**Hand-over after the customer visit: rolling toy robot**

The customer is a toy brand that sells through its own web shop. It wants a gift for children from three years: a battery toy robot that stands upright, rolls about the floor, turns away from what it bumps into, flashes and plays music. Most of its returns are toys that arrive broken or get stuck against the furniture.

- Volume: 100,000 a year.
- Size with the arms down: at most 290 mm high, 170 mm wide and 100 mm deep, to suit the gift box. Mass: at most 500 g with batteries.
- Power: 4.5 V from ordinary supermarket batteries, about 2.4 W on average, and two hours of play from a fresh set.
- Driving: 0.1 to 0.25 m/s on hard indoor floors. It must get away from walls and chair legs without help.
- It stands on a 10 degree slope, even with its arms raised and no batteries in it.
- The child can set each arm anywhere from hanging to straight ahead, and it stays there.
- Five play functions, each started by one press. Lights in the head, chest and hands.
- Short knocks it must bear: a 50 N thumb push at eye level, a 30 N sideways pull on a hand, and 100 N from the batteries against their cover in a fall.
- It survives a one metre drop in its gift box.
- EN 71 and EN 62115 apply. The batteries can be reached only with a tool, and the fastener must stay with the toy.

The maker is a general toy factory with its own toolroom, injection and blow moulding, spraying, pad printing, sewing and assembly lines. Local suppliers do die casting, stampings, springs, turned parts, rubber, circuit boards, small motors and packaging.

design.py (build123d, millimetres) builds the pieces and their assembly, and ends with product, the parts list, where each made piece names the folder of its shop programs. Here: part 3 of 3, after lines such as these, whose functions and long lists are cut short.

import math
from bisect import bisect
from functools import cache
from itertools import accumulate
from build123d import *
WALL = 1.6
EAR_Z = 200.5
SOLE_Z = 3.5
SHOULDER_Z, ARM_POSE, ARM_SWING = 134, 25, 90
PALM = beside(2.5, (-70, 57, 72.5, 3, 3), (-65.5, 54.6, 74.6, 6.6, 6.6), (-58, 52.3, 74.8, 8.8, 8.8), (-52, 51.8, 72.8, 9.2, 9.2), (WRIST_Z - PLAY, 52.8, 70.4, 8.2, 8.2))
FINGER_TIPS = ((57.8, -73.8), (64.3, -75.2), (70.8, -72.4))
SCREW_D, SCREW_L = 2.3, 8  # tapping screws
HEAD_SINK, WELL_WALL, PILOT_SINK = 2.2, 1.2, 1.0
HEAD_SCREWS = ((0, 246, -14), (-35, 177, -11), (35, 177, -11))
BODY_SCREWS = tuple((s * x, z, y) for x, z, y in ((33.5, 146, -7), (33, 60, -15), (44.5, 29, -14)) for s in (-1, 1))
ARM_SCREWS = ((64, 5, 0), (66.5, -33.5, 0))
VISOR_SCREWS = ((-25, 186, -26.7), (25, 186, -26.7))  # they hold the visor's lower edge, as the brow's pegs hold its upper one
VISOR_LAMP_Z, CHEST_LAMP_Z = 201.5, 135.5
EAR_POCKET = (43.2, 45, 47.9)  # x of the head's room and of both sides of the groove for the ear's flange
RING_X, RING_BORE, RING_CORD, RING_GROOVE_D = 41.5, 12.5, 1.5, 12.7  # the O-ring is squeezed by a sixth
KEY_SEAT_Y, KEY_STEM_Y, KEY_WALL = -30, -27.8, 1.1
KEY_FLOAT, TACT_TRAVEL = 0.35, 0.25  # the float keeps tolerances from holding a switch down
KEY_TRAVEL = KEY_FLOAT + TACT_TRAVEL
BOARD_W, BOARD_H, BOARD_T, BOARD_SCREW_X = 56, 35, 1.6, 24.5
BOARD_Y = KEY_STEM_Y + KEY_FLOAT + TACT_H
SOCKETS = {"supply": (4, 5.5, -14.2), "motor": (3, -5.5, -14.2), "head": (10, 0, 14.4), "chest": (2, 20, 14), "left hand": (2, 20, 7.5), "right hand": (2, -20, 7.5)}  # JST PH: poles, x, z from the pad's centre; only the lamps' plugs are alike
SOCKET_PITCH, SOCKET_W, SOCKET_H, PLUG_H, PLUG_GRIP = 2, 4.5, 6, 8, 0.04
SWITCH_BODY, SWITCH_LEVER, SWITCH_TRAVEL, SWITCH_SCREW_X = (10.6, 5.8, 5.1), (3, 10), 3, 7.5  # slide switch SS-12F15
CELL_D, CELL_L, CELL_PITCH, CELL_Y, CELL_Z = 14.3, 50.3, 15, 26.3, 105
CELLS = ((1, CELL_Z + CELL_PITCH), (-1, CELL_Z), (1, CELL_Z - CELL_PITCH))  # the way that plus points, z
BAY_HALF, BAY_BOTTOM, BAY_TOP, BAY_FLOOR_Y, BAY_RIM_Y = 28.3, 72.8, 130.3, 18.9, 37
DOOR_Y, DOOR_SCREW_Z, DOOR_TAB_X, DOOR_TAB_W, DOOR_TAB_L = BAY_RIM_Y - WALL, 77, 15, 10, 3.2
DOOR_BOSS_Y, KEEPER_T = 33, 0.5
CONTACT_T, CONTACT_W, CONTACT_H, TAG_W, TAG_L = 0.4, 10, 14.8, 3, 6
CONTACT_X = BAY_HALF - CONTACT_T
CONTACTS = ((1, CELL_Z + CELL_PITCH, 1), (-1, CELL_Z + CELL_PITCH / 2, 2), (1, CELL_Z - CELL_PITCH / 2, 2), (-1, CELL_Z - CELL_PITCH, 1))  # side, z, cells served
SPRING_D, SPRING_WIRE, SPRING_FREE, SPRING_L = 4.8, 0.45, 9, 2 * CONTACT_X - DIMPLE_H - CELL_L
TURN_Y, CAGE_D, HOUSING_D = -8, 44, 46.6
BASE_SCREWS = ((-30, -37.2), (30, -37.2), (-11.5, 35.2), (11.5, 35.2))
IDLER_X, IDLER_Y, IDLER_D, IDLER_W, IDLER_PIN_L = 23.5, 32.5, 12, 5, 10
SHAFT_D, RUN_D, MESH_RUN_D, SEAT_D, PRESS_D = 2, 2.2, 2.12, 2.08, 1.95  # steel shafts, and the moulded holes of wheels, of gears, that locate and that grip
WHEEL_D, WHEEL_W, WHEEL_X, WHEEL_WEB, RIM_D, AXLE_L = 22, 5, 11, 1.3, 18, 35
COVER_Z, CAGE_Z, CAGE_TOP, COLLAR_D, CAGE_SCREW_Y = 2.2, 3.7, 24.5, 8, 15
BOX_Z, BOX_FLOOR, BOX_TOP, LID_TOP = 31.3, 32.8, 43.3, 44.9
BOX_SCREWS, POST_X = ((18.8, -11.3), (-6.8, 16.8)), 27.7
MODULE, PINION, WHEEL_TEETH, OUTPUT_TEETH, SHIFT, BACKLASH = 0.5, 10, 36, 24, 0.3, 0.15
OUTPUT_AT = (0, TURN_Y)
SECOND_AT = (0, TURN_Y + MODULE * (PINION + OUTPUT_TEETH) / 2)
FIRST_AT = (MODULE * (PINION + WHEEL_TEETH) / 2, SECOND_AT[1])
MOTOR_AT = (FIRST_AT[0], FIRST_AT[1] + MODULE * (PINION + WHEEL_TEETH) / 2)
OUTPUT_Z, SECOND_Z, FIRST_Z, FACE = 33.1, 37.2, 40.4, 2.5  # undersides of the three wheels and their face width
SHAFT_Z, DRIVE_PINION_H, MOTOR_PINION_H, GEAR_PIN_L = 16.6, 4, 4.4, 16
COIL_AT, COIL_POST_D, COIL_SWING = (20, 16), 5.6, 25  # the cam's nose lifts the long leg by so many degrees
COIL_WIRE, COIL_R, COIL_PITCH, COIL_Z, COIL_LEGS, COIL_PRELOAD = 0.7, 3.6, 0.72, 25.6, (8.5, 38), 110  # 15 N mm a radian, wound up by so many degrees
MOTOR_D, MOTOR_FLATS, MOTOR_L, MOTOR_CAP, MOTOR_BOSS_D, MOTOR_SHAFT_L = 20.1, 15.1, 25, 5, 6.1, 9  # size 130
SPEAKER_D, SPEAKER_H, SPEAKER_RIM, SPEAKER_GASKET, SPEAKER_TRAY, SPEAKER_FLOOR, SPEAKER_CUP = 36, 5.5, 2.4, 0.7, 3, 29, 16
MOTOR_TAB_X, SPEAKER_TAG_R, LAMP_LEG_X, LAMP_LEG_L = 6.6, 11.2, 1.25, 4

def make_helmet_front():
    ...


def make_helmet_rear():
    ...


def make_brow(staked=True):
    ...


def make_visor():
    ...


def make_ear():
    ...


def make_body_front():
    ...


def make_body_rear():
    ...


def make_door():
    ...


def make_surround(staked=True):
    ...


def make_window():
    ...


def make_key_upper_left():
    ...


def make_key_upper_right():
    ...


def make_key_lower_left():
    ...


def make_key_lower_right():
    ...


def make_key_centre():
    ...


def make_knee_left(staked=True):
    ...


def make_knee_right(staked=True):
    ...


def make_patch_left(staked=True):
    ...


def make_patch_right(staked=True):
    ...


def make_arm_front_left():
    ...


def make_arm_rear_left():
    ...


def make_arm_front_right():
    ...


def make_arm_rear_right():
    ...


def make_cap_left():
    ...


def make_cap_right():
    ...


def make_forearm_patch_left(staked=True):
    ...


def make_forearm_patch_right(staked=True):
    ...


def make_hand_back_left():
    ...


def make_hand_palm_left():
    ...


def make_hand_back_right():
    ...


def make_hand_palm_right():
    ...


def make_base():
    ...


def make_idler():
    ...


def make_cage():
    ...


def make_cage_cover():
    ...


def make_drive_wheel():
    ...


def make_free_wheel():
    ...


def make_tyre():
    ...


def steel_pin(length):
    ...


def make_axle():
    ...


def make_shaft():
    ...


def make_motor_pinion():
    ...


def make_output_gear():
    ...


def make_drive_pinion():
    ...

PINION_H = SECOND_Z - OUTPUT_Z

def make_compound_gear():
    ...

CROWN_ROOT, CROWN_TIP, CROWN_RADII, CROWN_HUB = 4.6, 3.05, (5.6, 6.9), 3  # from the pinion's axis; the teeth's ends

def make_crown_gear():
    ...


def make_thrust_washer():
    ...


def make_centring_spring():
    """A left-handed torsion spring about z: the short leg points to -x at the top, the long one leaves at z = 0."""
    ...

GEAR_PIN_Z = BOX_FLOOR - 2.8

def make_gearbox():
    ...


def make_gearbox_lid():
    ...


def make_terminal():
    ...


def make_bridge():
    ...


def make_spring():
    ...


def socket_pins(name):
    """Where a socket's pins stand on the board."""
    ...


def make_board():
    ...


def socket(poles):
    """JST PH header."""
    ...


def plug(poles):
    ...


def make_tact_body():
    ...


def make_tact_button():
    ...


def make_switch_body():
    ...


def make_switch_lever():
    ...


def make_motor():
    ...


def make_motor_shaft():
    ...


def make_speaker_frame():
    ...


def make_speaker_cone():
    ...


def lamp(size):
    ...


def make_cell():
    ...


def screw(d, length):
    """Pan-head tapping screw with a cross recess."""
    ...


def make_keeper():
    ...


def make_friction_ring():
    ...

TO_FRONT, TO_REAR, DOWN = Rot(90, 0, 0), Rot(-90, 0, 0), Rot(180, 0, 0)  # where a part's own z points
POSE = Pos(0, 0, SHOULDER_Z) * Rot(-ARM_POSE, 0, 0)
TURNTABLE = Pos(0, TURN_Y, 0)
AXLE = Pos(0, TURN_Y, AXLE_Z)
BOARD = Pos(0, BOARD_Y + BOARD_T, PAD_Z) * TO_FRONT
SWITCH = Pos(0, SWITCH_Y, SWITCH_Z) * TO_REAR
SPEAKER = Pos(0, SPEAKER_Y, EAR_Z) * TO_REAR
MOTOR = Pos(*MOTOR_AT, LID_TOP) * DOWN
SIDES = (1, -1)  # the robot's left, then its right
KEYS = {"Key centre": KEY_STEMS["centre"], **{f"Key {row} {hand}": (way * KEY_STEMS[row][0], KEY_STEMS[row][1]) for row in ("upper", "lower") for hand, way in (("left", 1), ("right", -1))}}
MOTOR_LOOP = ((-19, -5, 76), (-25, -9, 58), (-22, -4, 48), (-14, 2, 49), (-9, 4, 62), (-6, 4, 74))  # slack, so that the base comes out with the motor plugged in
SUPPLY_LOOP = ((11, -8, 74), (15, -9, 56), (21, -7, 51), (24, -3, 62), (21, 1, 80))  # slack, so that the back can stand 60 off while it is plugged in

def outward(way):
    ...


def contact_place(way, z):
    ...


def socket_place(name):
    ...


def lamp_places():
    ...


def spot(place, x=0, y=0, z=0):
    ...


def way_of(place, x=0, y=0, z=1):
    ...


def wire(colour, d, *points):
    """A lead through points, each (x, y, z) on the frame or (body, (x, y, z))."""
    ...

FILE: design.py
def leads():
    lamps, out = lamp_places(), []
    pin = lambda name, k: [spot(BOARD, *socket_pins(name)[k], -PLUG_H - run) for run in (0, 4)]
    leg = lambda name, way: [spot(lamps[name], way * LAMP_LEG_X, 0, -LAMP_LEG_L - run) for run in (4, 0)]
    switch_pin = lambda x: [spot(SWITCH, x, 0, -SWITCH_BODY[2] - 3 - run) for run in (3, 0)]
    tag = lambda way, z: [(way * (BAY_HALF - CONTACT_T / 2), BAY_FLOOR_Y - TAG_L - run, z) for run in (0, 4)]
    supply = (("red", 1.1, (24, 4, 104), *tag(*CONTACTS[0][:2])[::-1]), ("black", 1.1, (10, 5, 90), (-18, 3, 89), *tag(*CONTACTS[3][:2])[::-1]),
              ("yellow", 0.8, (12, 3, 105), (-3, 4, 128), (-5, 3, 143), *switch_pin(-SWITCH_TRAVEL)), ("yellow", 0.8, (14, 4, 105), (4, 4, 128), (2, 2, 143), *switch_pin(0)))
    for k, (colour, d, *rest) in enumerate(supply):
        out.append(wire(colour, d, *pin("supply", k), *((x, y + 1.2 * (k - 1.5), z) for x, y, z in SUPPLY_LOOP), *rest))
    for k, (colour, way) in enumerate((("red", -1), ("black", 1))):
        tab = [spot(MOTOR, way * MOTOR_TAB_X, 0, -MOTOR_L - 3 - run) for run in (3, 0)]
        out.append(wire(colour, 1.1, *pin("motor", 2 * k), *((x, y + way, z) for x, y, z in MOTOR_LOOP), (tab[0][0] - 5, 7 - way, 81 + way), *tab))
        x, y, z = pin("chest", k)[1]
        out.append(wire(colour, 0.8, *pin("chest", k), (x - 5, y + 1, 124), (4 + way, -14, CHEST_LAMP_Z - 2 * way - 2), *leg("chest", way)))
        for hand, side in (("left", 1), ("right", -1)):
            arm, up = f"{hand} arm", 0.7 * way
            inside = [(arm, spot(POSE, side * x, 0, z + up)) for x, z in ((38, 0), (47, 0), (55 + up, -8), (58.5 + up, -22))]
            out.append(wire(("blue", "white")[k], 0.8, *pin(f"{hand} hand", k), (side * (16 + up), -3, 121), (side * 21, 0, SHOULDER_Z - 2 + up), (side * 29, 0, SHOULDER_Z + up), *inside, *((arm, p) for p in leg(f"{hand} hand", way * side))))
        ends = (("right ear", (-26, -1, 190), "blue"), ("forehead", (-6, -12, 222), "yellow"), ("speaker", (0, 16, 180), "green"), ("visor", (4, -12, 192), "orange"), ("left ear", (26, -1, 190), "blue"))
        for n, (name, via, shade) in enumerate(ends):
            x = pin("head", 2 * n + k)[0][0]
            end = leg(name, way) if name in lamps else [spot(SPEAKER, way * 1.6, SPEAKER_TAG_R, -SPEAKER_TRAY - 1.3 - run) for run in (4, 0)]
            out.append(wire((shade, "white")[k], 0.8, *pin("head", 2 * n + k), (x, -4, 124), (0.8 * x, -4, 150), (0.8 * x, -4, 165), (via[0] + way, *via[1:]), *end))
    return out


def copies(name, *numbers):
    return [f"{name}-{n}" for n in numbers]


def put(names, way=None, travel=30, **more):
    return {"put": [names] if isinstance(names, str) else names, **({"from": list(way), "travel": travel} if way else {}), **more}


def group(name, *steps):
    return {"group": name, "steps": list(steps)}


def hinge(name, on, at, axis, **more):
    return {"name": name, "type": "hinge", "on": on, "moves": name, "at": list(at), "axis": list(axis), **more}


def made(material, finish, *names, **more):
    return {name: {"folder": name.lower().replace(" ", "_"), "material": material, "finish": finish, **more} for name in names}


def handed(*names):
    return [f"{name} {hand}" for name in names for hand in ("left", "right")]


def arm_steps(hand, n):
    ahead, behind, up, side = way_of(POSE, 0, -1, 0), way_of(POSE, 0, 1, 0), way_of(POSE), SIDES[n - 1]
    return [group(f"{hand} hand", put(f"Hand back {hand}-1"), put(f"Hand palm {hand}-1", behind), put(f"Blue lamp-{n + 2}", up)),
            group(f"{hand} arm", put(f"Arm front {hand}-1"), put(f"Forearm patch {hand}-1", ahead), put(f"@{hand} hand", behind), put(f"Arm rear {hand}-1", behind),
                  put(copies("Arm screw", 2 * n - 1, 2 * n), behind), put(f"Shoulder cap {hand}-1", up), put(f"Friction ring-{n}", in_place="opened"))]  # the ring is stretched over lug and flange


def arm_copies(hand, n):
    return [*(f"{name} {hand}-1" for name in ("Arm front", "Arm rear", "Shoulder cap", "Forearm patch", "Hand back", "Hand palm")), f"Blue lamp-{n + 2}", f"Friction ring-{n}", *copies("Arm screw", 2 * n - 1, 2 * n)]


if __name__ == "__main__":
    lamps, tapping, ear, idler, cell, spring = lamp_places(), screw(SCREW_D, SCREW_L), make_ear(), make_idler(), make_cell(), make_spring()
    small_lamp, large_lamp, compound, terminal, bridge, small_screw = lamp(3), lamp(5), make_compound_gear(), make_terminal(), make_bridge(), screw(2, 5)
    tact, button, gear_pin, idler_pin, ring, small_socket, small_plug = make_tact_body(), make_tact_button(), steel_pin(GEAR_PIN_L), steel_pin(IDLER_PIN_L), make_friction_ring(), socket(2), plug(2)
    pairs = [name for name, (poles, _, _) in SOCKETS.items() if poles == 2]
    assembly = Compound(children=[
        make_body_front(),  # Body front-1
        make_body_rear(),  # Body rear-1
        make_helmet_front(),  # Helmet front-1
        make_helmet_rear(),  # Helmet rear-1
        make_brow(),  # Brow-1
        make_visor(),  # Visor-1
        *[Pos(way * (EAR_POCKET[1] + 1.2), 0, EAR_Z) * outward(way) * ear for way in SIDES],  # Ear cap
        make_surround(),  # Window surround-1
        make_window(),  # Chest window-1
        make_key_centre(),  # Key centre-1
        make_key_upper_left(),  # Key upper left-1
        make_key_upper_right(),  # Key upper right-1
        make_key_lower_left(),  # Key lower left-1
        make_key_lower_right(),  # Key lower right-1
        make_knee_left(),  # Knee panel left-1
        make_knee_right(),  # Knee panel right-1
        make_patch_left(),  # Thigh patch left-1
        make_patch_right(),  # Thigh patch right-1
        POSE * make_arm_front_left(),  # Arm front left-1
        POSE * make_arm_rear_left(),  # Arm rear left-1
        POSE * make_cap_left(),  # Shoulder cap left-1
        POSE * make_forearm_patch_left(),  # Forearm patch left-1
        POSE * make_hand_back_left(),  # Hand back left-1
        POSE * make_hand_palm_left(),  # Hand palm left-1
        POSE * make_arm_front_right(),  # Arm front right-1
        POSE * make_arm_rear_right(),  # Arm rear right-1
        POSE * make_cap_right(),  # Shoulder cap right-1
        POSE * make_forearm_patch_right(),  # Forearm patch right-1
        POSE * make_hand_back_right(),  # Hand back right-1
        POSE * make_hand_palm_right(),  # Hand palm right-1
        *[Pos(way * RING_X, 0, SHOULDER_Z) * outward(way) * ring for way in SIDES],  # Friction ring
        make_base(),  # Base plate-1
        *[Pos(way * IDLER_X, IDLER_Y, IDLER_D / 2) * outward(way) * idler for way in SIDES],  # Idler wheel
        *[Pos(way * (IDLER_X - IDLER_PIN_L / 2), IDLER_Y, IDLER_D / 2) * outward(way) * idler_pin for way in SIDES],  # Idler pin
        TURNTABLE * make_cage(),  # Cage-1
        TURNTABLE * make_cage_cover(),  # Cage cover-1
        TURNTABLE * Pos(0, 0, CAGE_TOP) * make_thrust_washer(),  # Thrust washer-1
        AXLE * Pos(-AXLE_L / 2) * outward(1) * make_axle(),  # Axle-1
        AXLE * Pos(-CROWN_ROOT) * outward(1) * make_crown_gear(),  # Crown gear-1
        AXLE * Pos(WHEEL_W / 2 - WHEEL_X) * outward(-1) * make_drive_wheel(),  # Drive wheel-1
        AXLE * Pos(WHEEL_X - WHEEL_W / 2) * outward(1) * make_free_wheel(),  # Free wheel-1
        AXLE * Pos(WHEEL_W / 2 - WHEEL_X - 0.9) * outward(-1) * make_tyre(),  # Tyre-1
        Pos(*OUTPUT_AT, SHAFT_Z) * make_shaft(),  # Vertical shaft-1
        Pos(*OUTPUT_AT, SHAFT_Z + DRIVE_PINION_H) * DOWN * make_drive_pinion(),  # Drive pinion-1
        Pos(*OUTPUT_AT, OUTPUT_Z) * Rot(0, 0, 180 / OUTPUT_TEETH) * make_output_gear(),  # Output gear-1
        Pos(*FIRST_AT, FIRST_Z - PINION_H) * compound,  # Compound gear-1
        Pos(*SECOND_AT, OUTPUT_Z) * Rot(0, 0, -90) * compound,  # Compound gear-2
        *[Pos(*at, GEAR_PIN_Z) * gear_pin for at in (FIRST_AT, SECOND_AT)],  # Gear pin
        Pos(*MOTOR_AT, BOX_TOP - 0.6 - MOTOR_PINION_H) * Rot(0, 0, -90) * make_motor_pinion(),  # Motor pinion-1
        make_gearbox(),  # Gearbox-1
        Pos(*COIL_AT, COIL_Z) * make_centring_spring(),  # Centring spring-1
        make_gearbox_lid(),  # Gearbox lid-1
        MOTOR * make_motor(),  # Motor-1
        MOTOR * make_motor_shaft(),  # Motor shaft-1
        make_door(),  # Battery door-1
        *[contact_place(way, z) * terminal for way, z, cells in CONTACTS if cells == 1],  # Terminal contact
        *[contact_place(way, z) * bridge for way, z, cells in CONTACTS if cells == 2],  # Bridge contact
        *[Pos(-way * CONTACT_X, CELL_Y, z) * outward(way) * spring for way, z in CELLS],  # Contact spring
        *[Pos(way * (SPRING_L - CONTACT_X), CELL_Y, z) * outward(way) * cell for way, z in CELLS],  # Cell
        BOARD * make_board(),  # Board-1
        *[Pos(x, BOARD_Y, z) * TO_FRONT * tact for x, z in KEYS.values()],  # Tactile switch
        *[Pos(x, BOARD_Y, z) * TO_FRONT * button for x, z in KEYS.values()],  # Tactile button
        *[socket_place(name) * small_socket for name in pairs],  # Socket
        *[socket_place(name) * small_plug for name in pairs],  # Plug
        socket_place("head") * socket(SOCKETS["head"][0]),  # Head socket-1
        socket_place("head") * plug(SOCKETS["head"][0]),  # Head plug-1
        socket_place("supply") * socket(SOCKETS["supply"][0]),  # Supply socket-1
        socket_place("supply") * plug(SOCKETS["supply"][0]),  # Supply plug-1
        socket_place("motor") * socket(SOCKETS["motor"][0]),  # Motor socket-1
        socket_place("motor") * plug(SOCKETS["motor"][0]),  # Motor plug-1
        SWITCH * make_switch_body(),  # Switch-1
        SWITCH * make_switch_lever(),  # Switch lever-1
        SPEAKER * make_speaker_frame(),  # Speaker-1
        SPEAKER * make_speaker_cone(),  # Speaker cone-1
        *[lamps[name] * large_lamp for name in ("forehead", "visor")],  # Red lamp
        lamps["chest"] * small_lamp,  # Chest lamp-1
        *[lamps[name] * small_lamp for name in ("left ear", "right ear", "left hand", "right hand")],  # Blue lamp
        *[Pos(x, y + WALL, z) * TO_REAR * tapping for x, z, y in HEAD_SCREWS],  # Head screw
        *[Pos(x, y + WALL, z) * TO_REAR * tapping for x, z, y in VISOR_SCREWS],  # Visor screw
        *[Pos(x, y + WALL, z) * TO_REAR * tapping for x, z, y in BODY_SCREWS],  # Body screw
        *[POSE * Pos(way * x, y + WALL, z) * TO_REAR * tapping for way in SIDES for x, z, y in ARM_SCREWS],  # Arm screw
        *[Pos(x, y, SOLE_Z + HEAD_SINK) * DOWN * tapping for x, y in BASE_SCREWS],  # Base screw
        *[TURNTABLE * Pos(0, way * CAGE_SCREW_Y, COVER_Z + HEAD_SINK) * DOWN * tapping for way in SIDES],  # Cage screw
        *[Pos(x, y, LID_TOP) * tapping for x, y in BOX_SCREWS],  # Gearbox screw
        *[Pos(way * POST_X, TURN_Y, BOX_FLOOR + 0.3) * tapping for way in SIDES],  # Drive screw
        *[BOARD * Pos(way * BOARD_SCREW_X) * DOWN * tapping for way in SIDES],  # Board screw
        *[SWITCH * Pos(way * SWITCH_SCREW_X, 0, -0.5) * DOWN * small_screw for way in SIDES],  # Switch screw
        Pos(0, DOOR_BOSS_Y + KEEPER_T + 1.4, DOOR_SCREW_Z) * TO_REAR * tapping,  # Door screw-1
        Pos(0, DOOR_BOSS_Y, DOOR_SCREW_Z) * TO_REAR * make_keeper(),  # Screw keeper-1
    ])

    LEFT, RIGHT, AHEAD, BEHIND, ABOVE, BELOW = (1, 0, 0), (-1, 0, 0), (0, -1, 0), (0, 1, 0), (0, 0, 1), (0, 0, -1)
    HANDS = (("left", 1), ("right", 2))

    MOTOR_NAME, SPEAKER_NAME = "small brushed DC motor 130, 3 to 6 V, 9400 rpm at 4.5 V, knurled shaft", "small loudspeaker 36 x 5.5, 8 ohm, 0.5 W"
    TACT_NAME, SWITCH_NAME = "tactile switch 6 x 6 x 5, surface mount, 1.6 N", "slide switch SPDT SS-12F15, 0.5 A 50 V, 3 mm travel, lever 10"
    CONNECTORS = (("Socket", "Plug", 2), *((f"{name.title()} socket", f"{name.title()} plug", SOCKETS[name][0]) for name in ("head", "supply", "motor")))
    PLUGGED = [(f"{header}-{n}", f"{housing}-{n}") for header, housing, poles in CONNECTORS for n in range(1, 1 + (len(pairs) if poles == 2 else 1))]
    DOOR_TILT = 18  # degrees at which its tabs slide in
    SPUR = (WHEEL_TEETH / PINION) ** 2 * OUTPUT_TEETH / PINION  # 31.1 to the vertical shaft
    MOTOR_RATED, MOTOR_STALL, MOTOR_RPM, EFFICIENCY = 0.0007, 0.0027, 7000, 0.75  # N m and loaded speed at 4.5 V
    product = {
        "name": "Bump-and-go toy robot with lights and music",
        "yearly": 100000,
        "pieces": {
            **made("ABS", "#f1f1f6 plastic", "Body front", "Body rear", "Helmet front", "Helmet rear", "Base plate", "Battery door", *handed("Arm front", "Arm rear")),
            **made("ABS", "black plastic", "Brow", "Window surround", *handed("Knee panel", "Thigh patch", "Forearm patch"), set=True),
            **made("ABS", "black plastic", *handed("Shoulder cap")),
            **made("PS", "#3563d6 clear plastic", "Chest window", "Ear cap"),
            **made("ABS", "#3563d6 clear plastic", "Visor"),  # the clear grade (MABS), here and in the hands: they take the knocks
            **made("ABS", "#58b4f2 clear plastic", *handed("Hand back", "Hand palm")),
            **made("ABS", "#1487cf plastic", "Key centre", *handed("Key upper", "Key lower")),
            **made("ABS", "dark grey plastic", "Gearbox", "Gearbox lid"),
            **made("acetal (POM)", "dark grey plastic", "Cage", "Cage cover"),
            **made("PP", "white plastic", "Idler wheel", "Drive wheel"),
            **made("PP", "black plastic", "Free wheel"),
            **made("acetal (POM)", "white plastic", "Motor pinion", "Compound gear", "Output gear", "Drive pinion", "Crown gear", "Thrust washer"),
            **made("rubber NR", "black rubber", "Tyre"),
            **made("cold-heading steel C10C", "nickel", "Axle", "Vertical shaft"),
            **made("brass C260", "nickel", "Terminal contact", "Bridge contact"),
            **made("spring steel", "nickel", "Contact spring"),
            **made("spring steel", "steel", "Centring spring", flexible=True),
            **made("FR4", "green", "Board"),
            **{f"{name} screw": {"bought": f"TAPPING {SCREW_D}x{SCREW_L}"} for name in ("Head", "Visor", "Body", "Arm", "Base", "Cage", "Gearbox", "Drive", "Board", "Door")},
            "Switch screw": {"bought": "TAPPING 2x5"},
            "Screw keeper": {"bought": "nylon retaining washer for a 2.3 screw", "material": "PA6", "finish": "white plastic", "grams": 0.01},
            "Gear pin": {"bought": f"ISO2338 {SHAFT_D}x{GEAR_PIN_L}"},
            "Idler pin": {"bought": f"ISO2338 {SHAFT_D}x{IDLER_PIN_L}"},
            "Friction ring": {"bought": f"ORING {RING_BORE}x{RING_CORD}"},
            "Cell": {"bought": "CELL AA"},
            "Red lamp": {"bought": "LED 5", "finish": "red"},
            "Chest lamp": {"bought": "LED 3", "finish": "red"},
            "Blue lamp": {"bought": "LED 3", "finish": "blue"},
            "Motor": {"bought": MOTOR_NAME, "material": "steel", "finish": "zinc steel", "grams": 16.6},
            "Motor shaft": {"bought": MOTOR_NAME, "material": "steel", "finish": "steel", "grams": 0.27},
            "Speaker": {"bought": SPEAKER_NAME, "material": "zinc steel", "finish": "zinc steel", "grams": 8.7},
            "Speaker cone": {"bought": SPEAKER_NAME, "material": "polyester film", "finish": "black", "grams": 0.26, "flexible": True},
            "Switch": {"bought": SWITCH_NAME, "material": "zinc steel", "finish": "zinc steel", "grams": 0.9},
            "Switch lever": {"bought": SWITCH_NAME, "material": "pom", "finish": "red plastic", "grams": 0.1},
            "Tactile switch": {"bought": TACT_NAME, "material": "pa6", "finish": "black plastic", "grams": 0.25},
            "Tactile button": {"bought": TACT_NAME, "material": "pom", "finish": "grey plastic", "grams": 0.03},
            **{name: {"bought": f"JST PH connector {kind}, {poles} poles, 2 A", "material": "pa6", "finish": "white plastic", "grams": round(0.05 * poles, 2)}
               for header, housing, poles in CONNECTORS for name, kind in ((header, "header"), (housing, "crimp housing"))},
        },
        "bodies": {
            "frame": ["Body front-1"],
            **{f"{hand} arm": arm_copies(hand, n) for hand, n in HANDS},
            "turntable": ["Cage-1", "Cage cover-1", *copies("Cage screw", 1, 2)],
            "spring leg": ["Centring spring-1"],
            "axle": ["Axle-1", "Crown gear-1", "Drive wheel-1", "Tyre-1"],
            "free wheel": ["Free wheel-1"],
            "shaft": ["Vertical shaft-1", "Drive pinion-1", "Output gear-1"],
            "second gear": ["Compound gear-2"],
            "first gear": ["Compound gear-1"],
            "rotor": ["Motor shaft-1", "Motor pinion-1"],
            **{f"{hand} idler": [f"Idler wheel-{n}"] for hand, n in HANDS},
            **{name.lower(): [f"{name}-1"] for name in KEYS},
            **{f"button {n}": [f"Tactile button-{n}"] for n in range(1, len(KEYS) + 1)},
            "switch": ["Switch lever-1"],
        },
        "joins": [
            ["Brow-1", "Helmet front-1", "stake"], ["Brow-1", "Visor-1", "stake"], ["Window surround-1", "Body front-1", "stake"], ["Window surround-1", "Chest window-1", "stake"],
            *[[f"{name}-1", "Body front-1", "stake"] for name in handed("Knee panel", "Thigh patch")],
            *[join for hand, n in HANDS for join in ([f"Forearm patch {hand}-1", f"Arm front {hand}-1", "stake"], [f"Shoulder cap {hand}-1", f"Arm front {hand}-1", "glue"], [f"Hand back {hand}-1", f"Hand palm {hand}-1", "glue"],
                                                     [f"Blue lamp-{n + 2}", f"Hand back {hand}-1", "glue"], [f"Blue lamp-{n}", "Helmet front-1", "glue"],
                                                     [f"Terminal contact-{n}", "Body rear-1", "press"], [f"Bridge contact-{n}", "Body rear-1", "press"])],
            ["Red lamp-1", "Helmet front-1", "glue"], ["Red lamp-2", "Visor-1", "glue"], ["Chest lamp-1", "Chest window-1", "glue"], ["Speaker-1", "Helmet rear-1", "glue"],
            ["Crown gear-1", "Axle-1", "press"], ["Drive wheel-1", "Axle-1", "press"],
            ["Tyre-1", "Drive wheel-1", "press"],  # the tyre is stretched onto its rim
            ["Drive pinion-1", "Vertical shaft-1", "press"], ["Output gear-1", "Vertical shaft-1", "press"], ["Motor pinion-1", "Motor shaft-1", "press"], ["Motor-1", "Gearbox lid-1", "snap"],
            ["Contact spring-1", "Bridge contact-1", "solder"], ["Contact spring-2", "Bridge contact-2", "solder"], ["Contact spring-3", "Terminal contact-2", "solder"],
            *[[name, "Board-1", "solder"] for name in copies("Tactile switch", 1, 2, 3, 4, 5)],
            *[join for header, housing in PLUGGED for join in ([header, "Board-1", "solder"], [housing, header, "press"])],
        ],
        "joints": [
            hinge("turntable", "frame", (0, TURN_Y, CAGE_TOP), ABOVE),
            hinge("spring leg", "frame", (*COIL_AT, COIL_Z), ABOVE, range=[0, COIL_SWING], flexes="Centring spring-1"),
            hinge("axle", "turntable", spot(AXLE), LEFT),
            hinge("free wheel", "turntable", spot(AXLE, WHEEL_X), LEFT),
            hinge("shaft", "frame", (*OUTPUT_AT, CAGE_TOP), ABOVE),
            hinge("second gear", "frame", (*SECOND_AT, SECOND_Z), ABOVE),
            hinge("first gear", "frame", (*FIRST_AT, FIRST_Z), ABOVE),
            hinge("rotor", "frame", spot(MOTOR), ABOVE),
            *[hinge(f"{hand} idler", "frame", (SIDES[n - 1] * IDLER_X, IDLER_Y, IDLER_D / 2), LEFT) for hand, n in HANDS],
            *[hinge(f"{hand} arm", "frame", (SIDES[n - 1] * RING_X, 0, SHOULDER_Z), RIGHT, range=[-ARM_POSE, ARM_SWING - ARM_POSE], holds_by=[f"Friction ring-{n}", "Body front-1"]) for hand, n in HANDS],
            *[{"name": name.lower(), "type": "slide", "on": "frame", "moves": name.lower(), "at": [x, KEY_SEAT_Y, z], "axis": BEHIND, "range": [0, KEY_TRAVEL]} for name, (x, z) in KEYS.items()],
            *[{"name": f"button {n}", "type": "slide", "on": "frame", "moves": f"button {n}", "at": [x, BOARD_Y, z], "axis": BEHIND, "range": [0, TACT_TRAVEL]} for n, (x, z) in enumerate(KEYS.values(), 1)],
            {"name": "switch", "type": "slide", "on": "frame", "moves": "switch", "at": spot(SWITCH), "axis": LEFT, "range": [0, SWITCH_TRAVEL]},
        ],
        "stops": [
            *[{"joint": f"{hand} arm", "at": at, "between": [f"Arm rear {hand}-1", half]} for hand, _ in HANDS for at, half in ((-ARM_POSE, "Body rear-1"), (ARM_SWING - ARM_POSE, "Body front-1"))],
            *[stop for n, name in enumerate(KEYS, 1) for stop in ({"joint": name.lower(), "at": 0, "between": [f"{name}-1", "Body front-1"]}, {"joint": name.lower(), "at": KEY_TRAVEL, "between": [f"{name}-1", f"Tactile button-{n}"]},
                                                                       {"joint": f"button {n}", "at": TACT_TRAVEL, "between": [f"Tactile button-{n}", f"Tactile switch-{n}"]})],
            *[{"joint": "switch", "at": at, "between": ["Switch lever-1", "Switch-1"]} for at in (0, SWITCH_TRAVEL)],
        ],
        "couples": [
            {"follows": "second gear", "drive": "shaft", "ratio": -OUTPUT_TEETH / PINION, "between": ["Compound gear-2", "Output gear-1"]},
            {"follows": "first gear", "drive": "second gear", "ratio": -WHEEL_TEETH / PINION, "between": ["Compound gear-1", "Compound gear-2"]},
            {"follows": "rotor", "drive": "first gear", "ratio": -WHEEL_TEETH / PINION, "between": ["Motor pinion-1", "Compound gear-1"]},
        ],
        # Axle and turntable share the one motor as a differential. Rolling, the pinion turns the crown gear (10:16, 49.8 in all, 0.16 to 0.2 m/s); against an obstacle the drive wheel runs round
        # the vertical shaft at 90 rpm. The spring on the cam's flat and the washer hold the cage straight ahead in plain rolling and up a gentle slope.
        # At an obstacle the tyre's grip takes it off the flat and up the greased flank; past the nose the spring brings it round to straight ahead.
        "followers": [
            {"joint": "axle", "between": ["Crown gear-1", "Drive pinion-1"], "pushed": True},  # the crown gear follows the difference of shaft and turntable, at 10:16
            {"joint": "spring leg", "between": ["Centring spring-1", "Cage-1"], "toward": -1},
            *[{"joint": f"button {n}", "between": [f"Tactile button-{n}", f"{name}-1"], "toward": -1} for n, name in enumerate(KEYS, 1)],
        ],
        "tools": [{"on": f"Hand back {hand}-1", "at": spot(POSE, SIDES[n - 1] * FINGER_TIPS[1][0], 0, FINGER_TIPS[1][1]), "payload_kg": 0} for hand, n in HANDS],  # the hands are rigid and carry nothing
        "drives": [{"joint": "shaft", "by": ["Motor-1", "Motor shaft-1"], "rated": round(MOTOR_RATED * SPUR * EFFICIENCY, 3), "peak": round(MOTOR_STALL * SPUR * EFFICIENCY, 3), "speed": round(MOTOR_RPM * 6 / SPUR)}],
        "rolls": {"along": AHEAD, "wheels": [["axle", "Tyre-1"], ["free wheel", "Free wheel-1"], ["left idler", "Idler wheel-1"], ["right idler", "Idler wheel-2"]], "driven_by": "axle"},
        # One rail: 4.5 V from three AA cells, 0.54 A on average, 0.73 A with sound and all lamps, 1.3 A while the motor starts. It passes a MOSFET against reversed cells, a resettable fuse that holds 1.1 A
        # and a 4 A MOSFET that cuts it; the slide switch carries only that one's gate current, 45 uA, on the yellow pair. Cells and switch share the four-pole supply socket.
        # Motor: a 5 A MOSFET on the chip's motor output, a diode and 100 nF, red and black pair from the three-pole motor socket. The chip reads its current on a shunt and stops it after 1 s over 0.6 A, until a key is pressed.
        # Speaker: a transistor on the chip's sound output and a series resistor, green and white pair from the head socket.
        # Red lamps (forehead, visor, chest) and blue lamps (ears, hands): a resistor each and a transistor for each colour, a pair each from the head, chest and hand sockets. Keys: the chip's inputs.
        "cables": leads(),
        "order": [
            group("drive wheel", put("Drive wheel-1"), put("Tyre-1", RIGHT, 10)),
            group("wheel set", put("Axle-1"), put("Crown gear-1", RIGHT, 30), put("@drive wheel", RIGHT, 15), put("Free wheel-1", LEFT, 15)),
            group("shaft", put("Vertical shaft-1"), put("Drive pinion-1", BELOW, 10)),  # gate mark down: the pinion's smooth face runs under the cage
            group("lid", put("Gearbox lid-1"), put(["Motor-1", "Motor shaft-1"], ABOVE, 45), put("Motor pinion-1", BELOW, 10)),
            group("tray", put("Gearbox-1"), put("Centring spring-1", BELOW, 10)),
            # The output gear is pressed on while the shaft's lower end is open to an anvil; a 0.1 shim under the gear sets the end play.
            group("drive", put("Cage-1"), put("@shaft", BELOW, 35), put("Thrust washer-1", ABOVE, 15), put("@tray", ABOVE, 15), put("Output gear-1", ABOVE, 15),
                  put("@wheel set", BELOW), put("Cage cover-1", BELOW, 15), put(copies("Cage screw", 1, 2), BELOW, 15),
                  put(copies("Gear pin", 1, 2), ABOVE, 20), put("Compound gear-2", ABOVE, 20), put("Compound gear-1", ABOVE, 20),
                  put("@lid", ABOVE, 20), put(copies("Gearbox screw", 1, 2), ABOVE, 40)),
            *[group(f"{hand} idler", put(f"Idler wheel-{n}"), put(f"Idler pin-{n}", LEFT, 12)) for hand, n in HANDS],
            group("base", put("Base plate-1"), put("@drive", ABOVE, 40), put(copies("Drive screw", 1, 2), ABOVE, 50), put("@left idler", ABOVE, 15), put("@right idler", ABOVE, 15)),
            *[step for hand, n in HANDS for step in arm_steps(hand, n)],
            group("board", put("Board-1"), *[put([f"Tactile switch-{n}", f"Tactile button-{n}"], AHEAD, 10) for n in range(1, 6)], put([header for header, _ in PLUGGED], BEHIND, 10)),
            *[group(f"contact {n}", put(plate), put(f"Contact spring-{n}", (way, 0, 0), 10)) for n, (plate, (way, _)) in enumerate(zip(("Bridge contact-1", "Bridge contact-2", "Terminal contact-2"), CELLS), 1)],
            group("back", put("Body rear-1"), put("Terminal contact-1", BEHIND), *[put(f"@contact {n}", BEHIND) for n in (1, 2, 3)], put(["Switch-1", "Switch lever-1"], AHEAD), put(copies("Switch screw", 1, 2), AHEAD)),
            group("face", put("Helmet front-1"), put("Visor-1", BEHIND, 50), put(copies("Visor screw", 1, 2), BEHIND, 50), put("Brow-1", AHEAD), put(copies("Red lamp", 1, 2), BEHIND, 50),
                  put(copies("Ear cap", 1, 2), BEHIND), put("Blue lamp-1", RIGHT, 10), put("Blue lamp-2", LEFT, 10)),
            group("nape", put("Helmet rear-1"), put(["Speaker-1", "Speaker cone-1"], AHEAD, 50)),
            group("head", put("@face"), put("@nape", BEHIND, 60), put(copies("Head screw", 1, 2, 3), BEHIND, 60)),
            group("door", put("Battery door-1"), put("Door screw-1", BEHIND, 15), put("Screw keeper-1", AHEAD, 15)),
            put("Body front-1"), put("Chest window-1", BEHIND, 50), put("Window surround-1", AHEAD), put([f"{name}-1" for name in handed("Knee panel", "Thigh patch")], AHEAD), put("Chest lamp-1", BEHIND, 50),
            *[put(f"{name}-1", BEHIND, 50) for name in KEYS], put("@board", BEHIND, 50), put(copies("Board screw", 1, 2), BEHIND, 50),
            # Each unit is laid into the open front half and plugged in; the back comes last, on its long leads.
            put("Plug-1", BEHIND, 10), put("@left arm", BEHIND, 60), put("Plug-2", BEHIND, 10), put("@right arm", BEHIND, 60), put("Plug-3", BEHIND, 10), put("@head", BEHIND, 60), put("Head plug-1", BEHIND, 10),
            put("@base", BELOW, 80), put(copies("Base screw", 1, 2), BELOW, 15), put("Motor plug-1", BEHIND, 10), put("Supply plug-1", BEHIND, 10),
            put("@back", BEHIND, 60), put(copies("Body screw", 1, 2, 3, 4, 5, 6), BEHIND, 60), put(copies("Base screw", 3, 4), BELOW, 15), put(copies("Cell", 1, 2, 3), BEHIND),
            put("@door", turn={"at": [0, BAY_RIM_Y, BAY_TOP], "axis": LEFT, "angle": DOOR_TILT}, path=[spot(Rot(DOOR_TILT, 0, 0), z=-DOOR_TAB_L - 1), [0, 20, 0]]),
        ],
        "show": [
            {"light": True, "move": {"key centre": KEY_TRAVEL}, "seconds": 0.4},
            {"move": {"shaft": 900, "key centre": 0, "left arm": ARM_SWING - ARM_POSE, "right arm": -ARM_POSE}, "seconds": 1.8},
            {"move": {"shaft": 1260, "turntable": 360, "left arm": -ARM_POSE, "right arm": ARM_SWING - ARM_POSE}, "seconds": 1.8},
            {"move": {"shaft": 2160, "left arm": 0, "right arm": 0}, "seconds": 2},
        ],
        "spec": {"size": [150, 90, 260], "grams": 360, "volts": 4.5, "watts": 2.4,
                 "loads": [{"on": "Visor-1", "newtons": 50, "way": BEHIND, "at": [28, -33, 200]},  # a thumb
                           {"on": "Battery door-1", "newtons": 100, "way": BEHIND, "at": [0, DOOR_Y, CELL_Z]},  # the cells, in a fall on the back
                           {"on": "Hand back left-1", "newtons": 30, "way": LEFT, "at": spot(POSE, FINGER_TIPS[1][0], 0, PALM[0][0])}]},  # a child pulls a hand sideways
    }
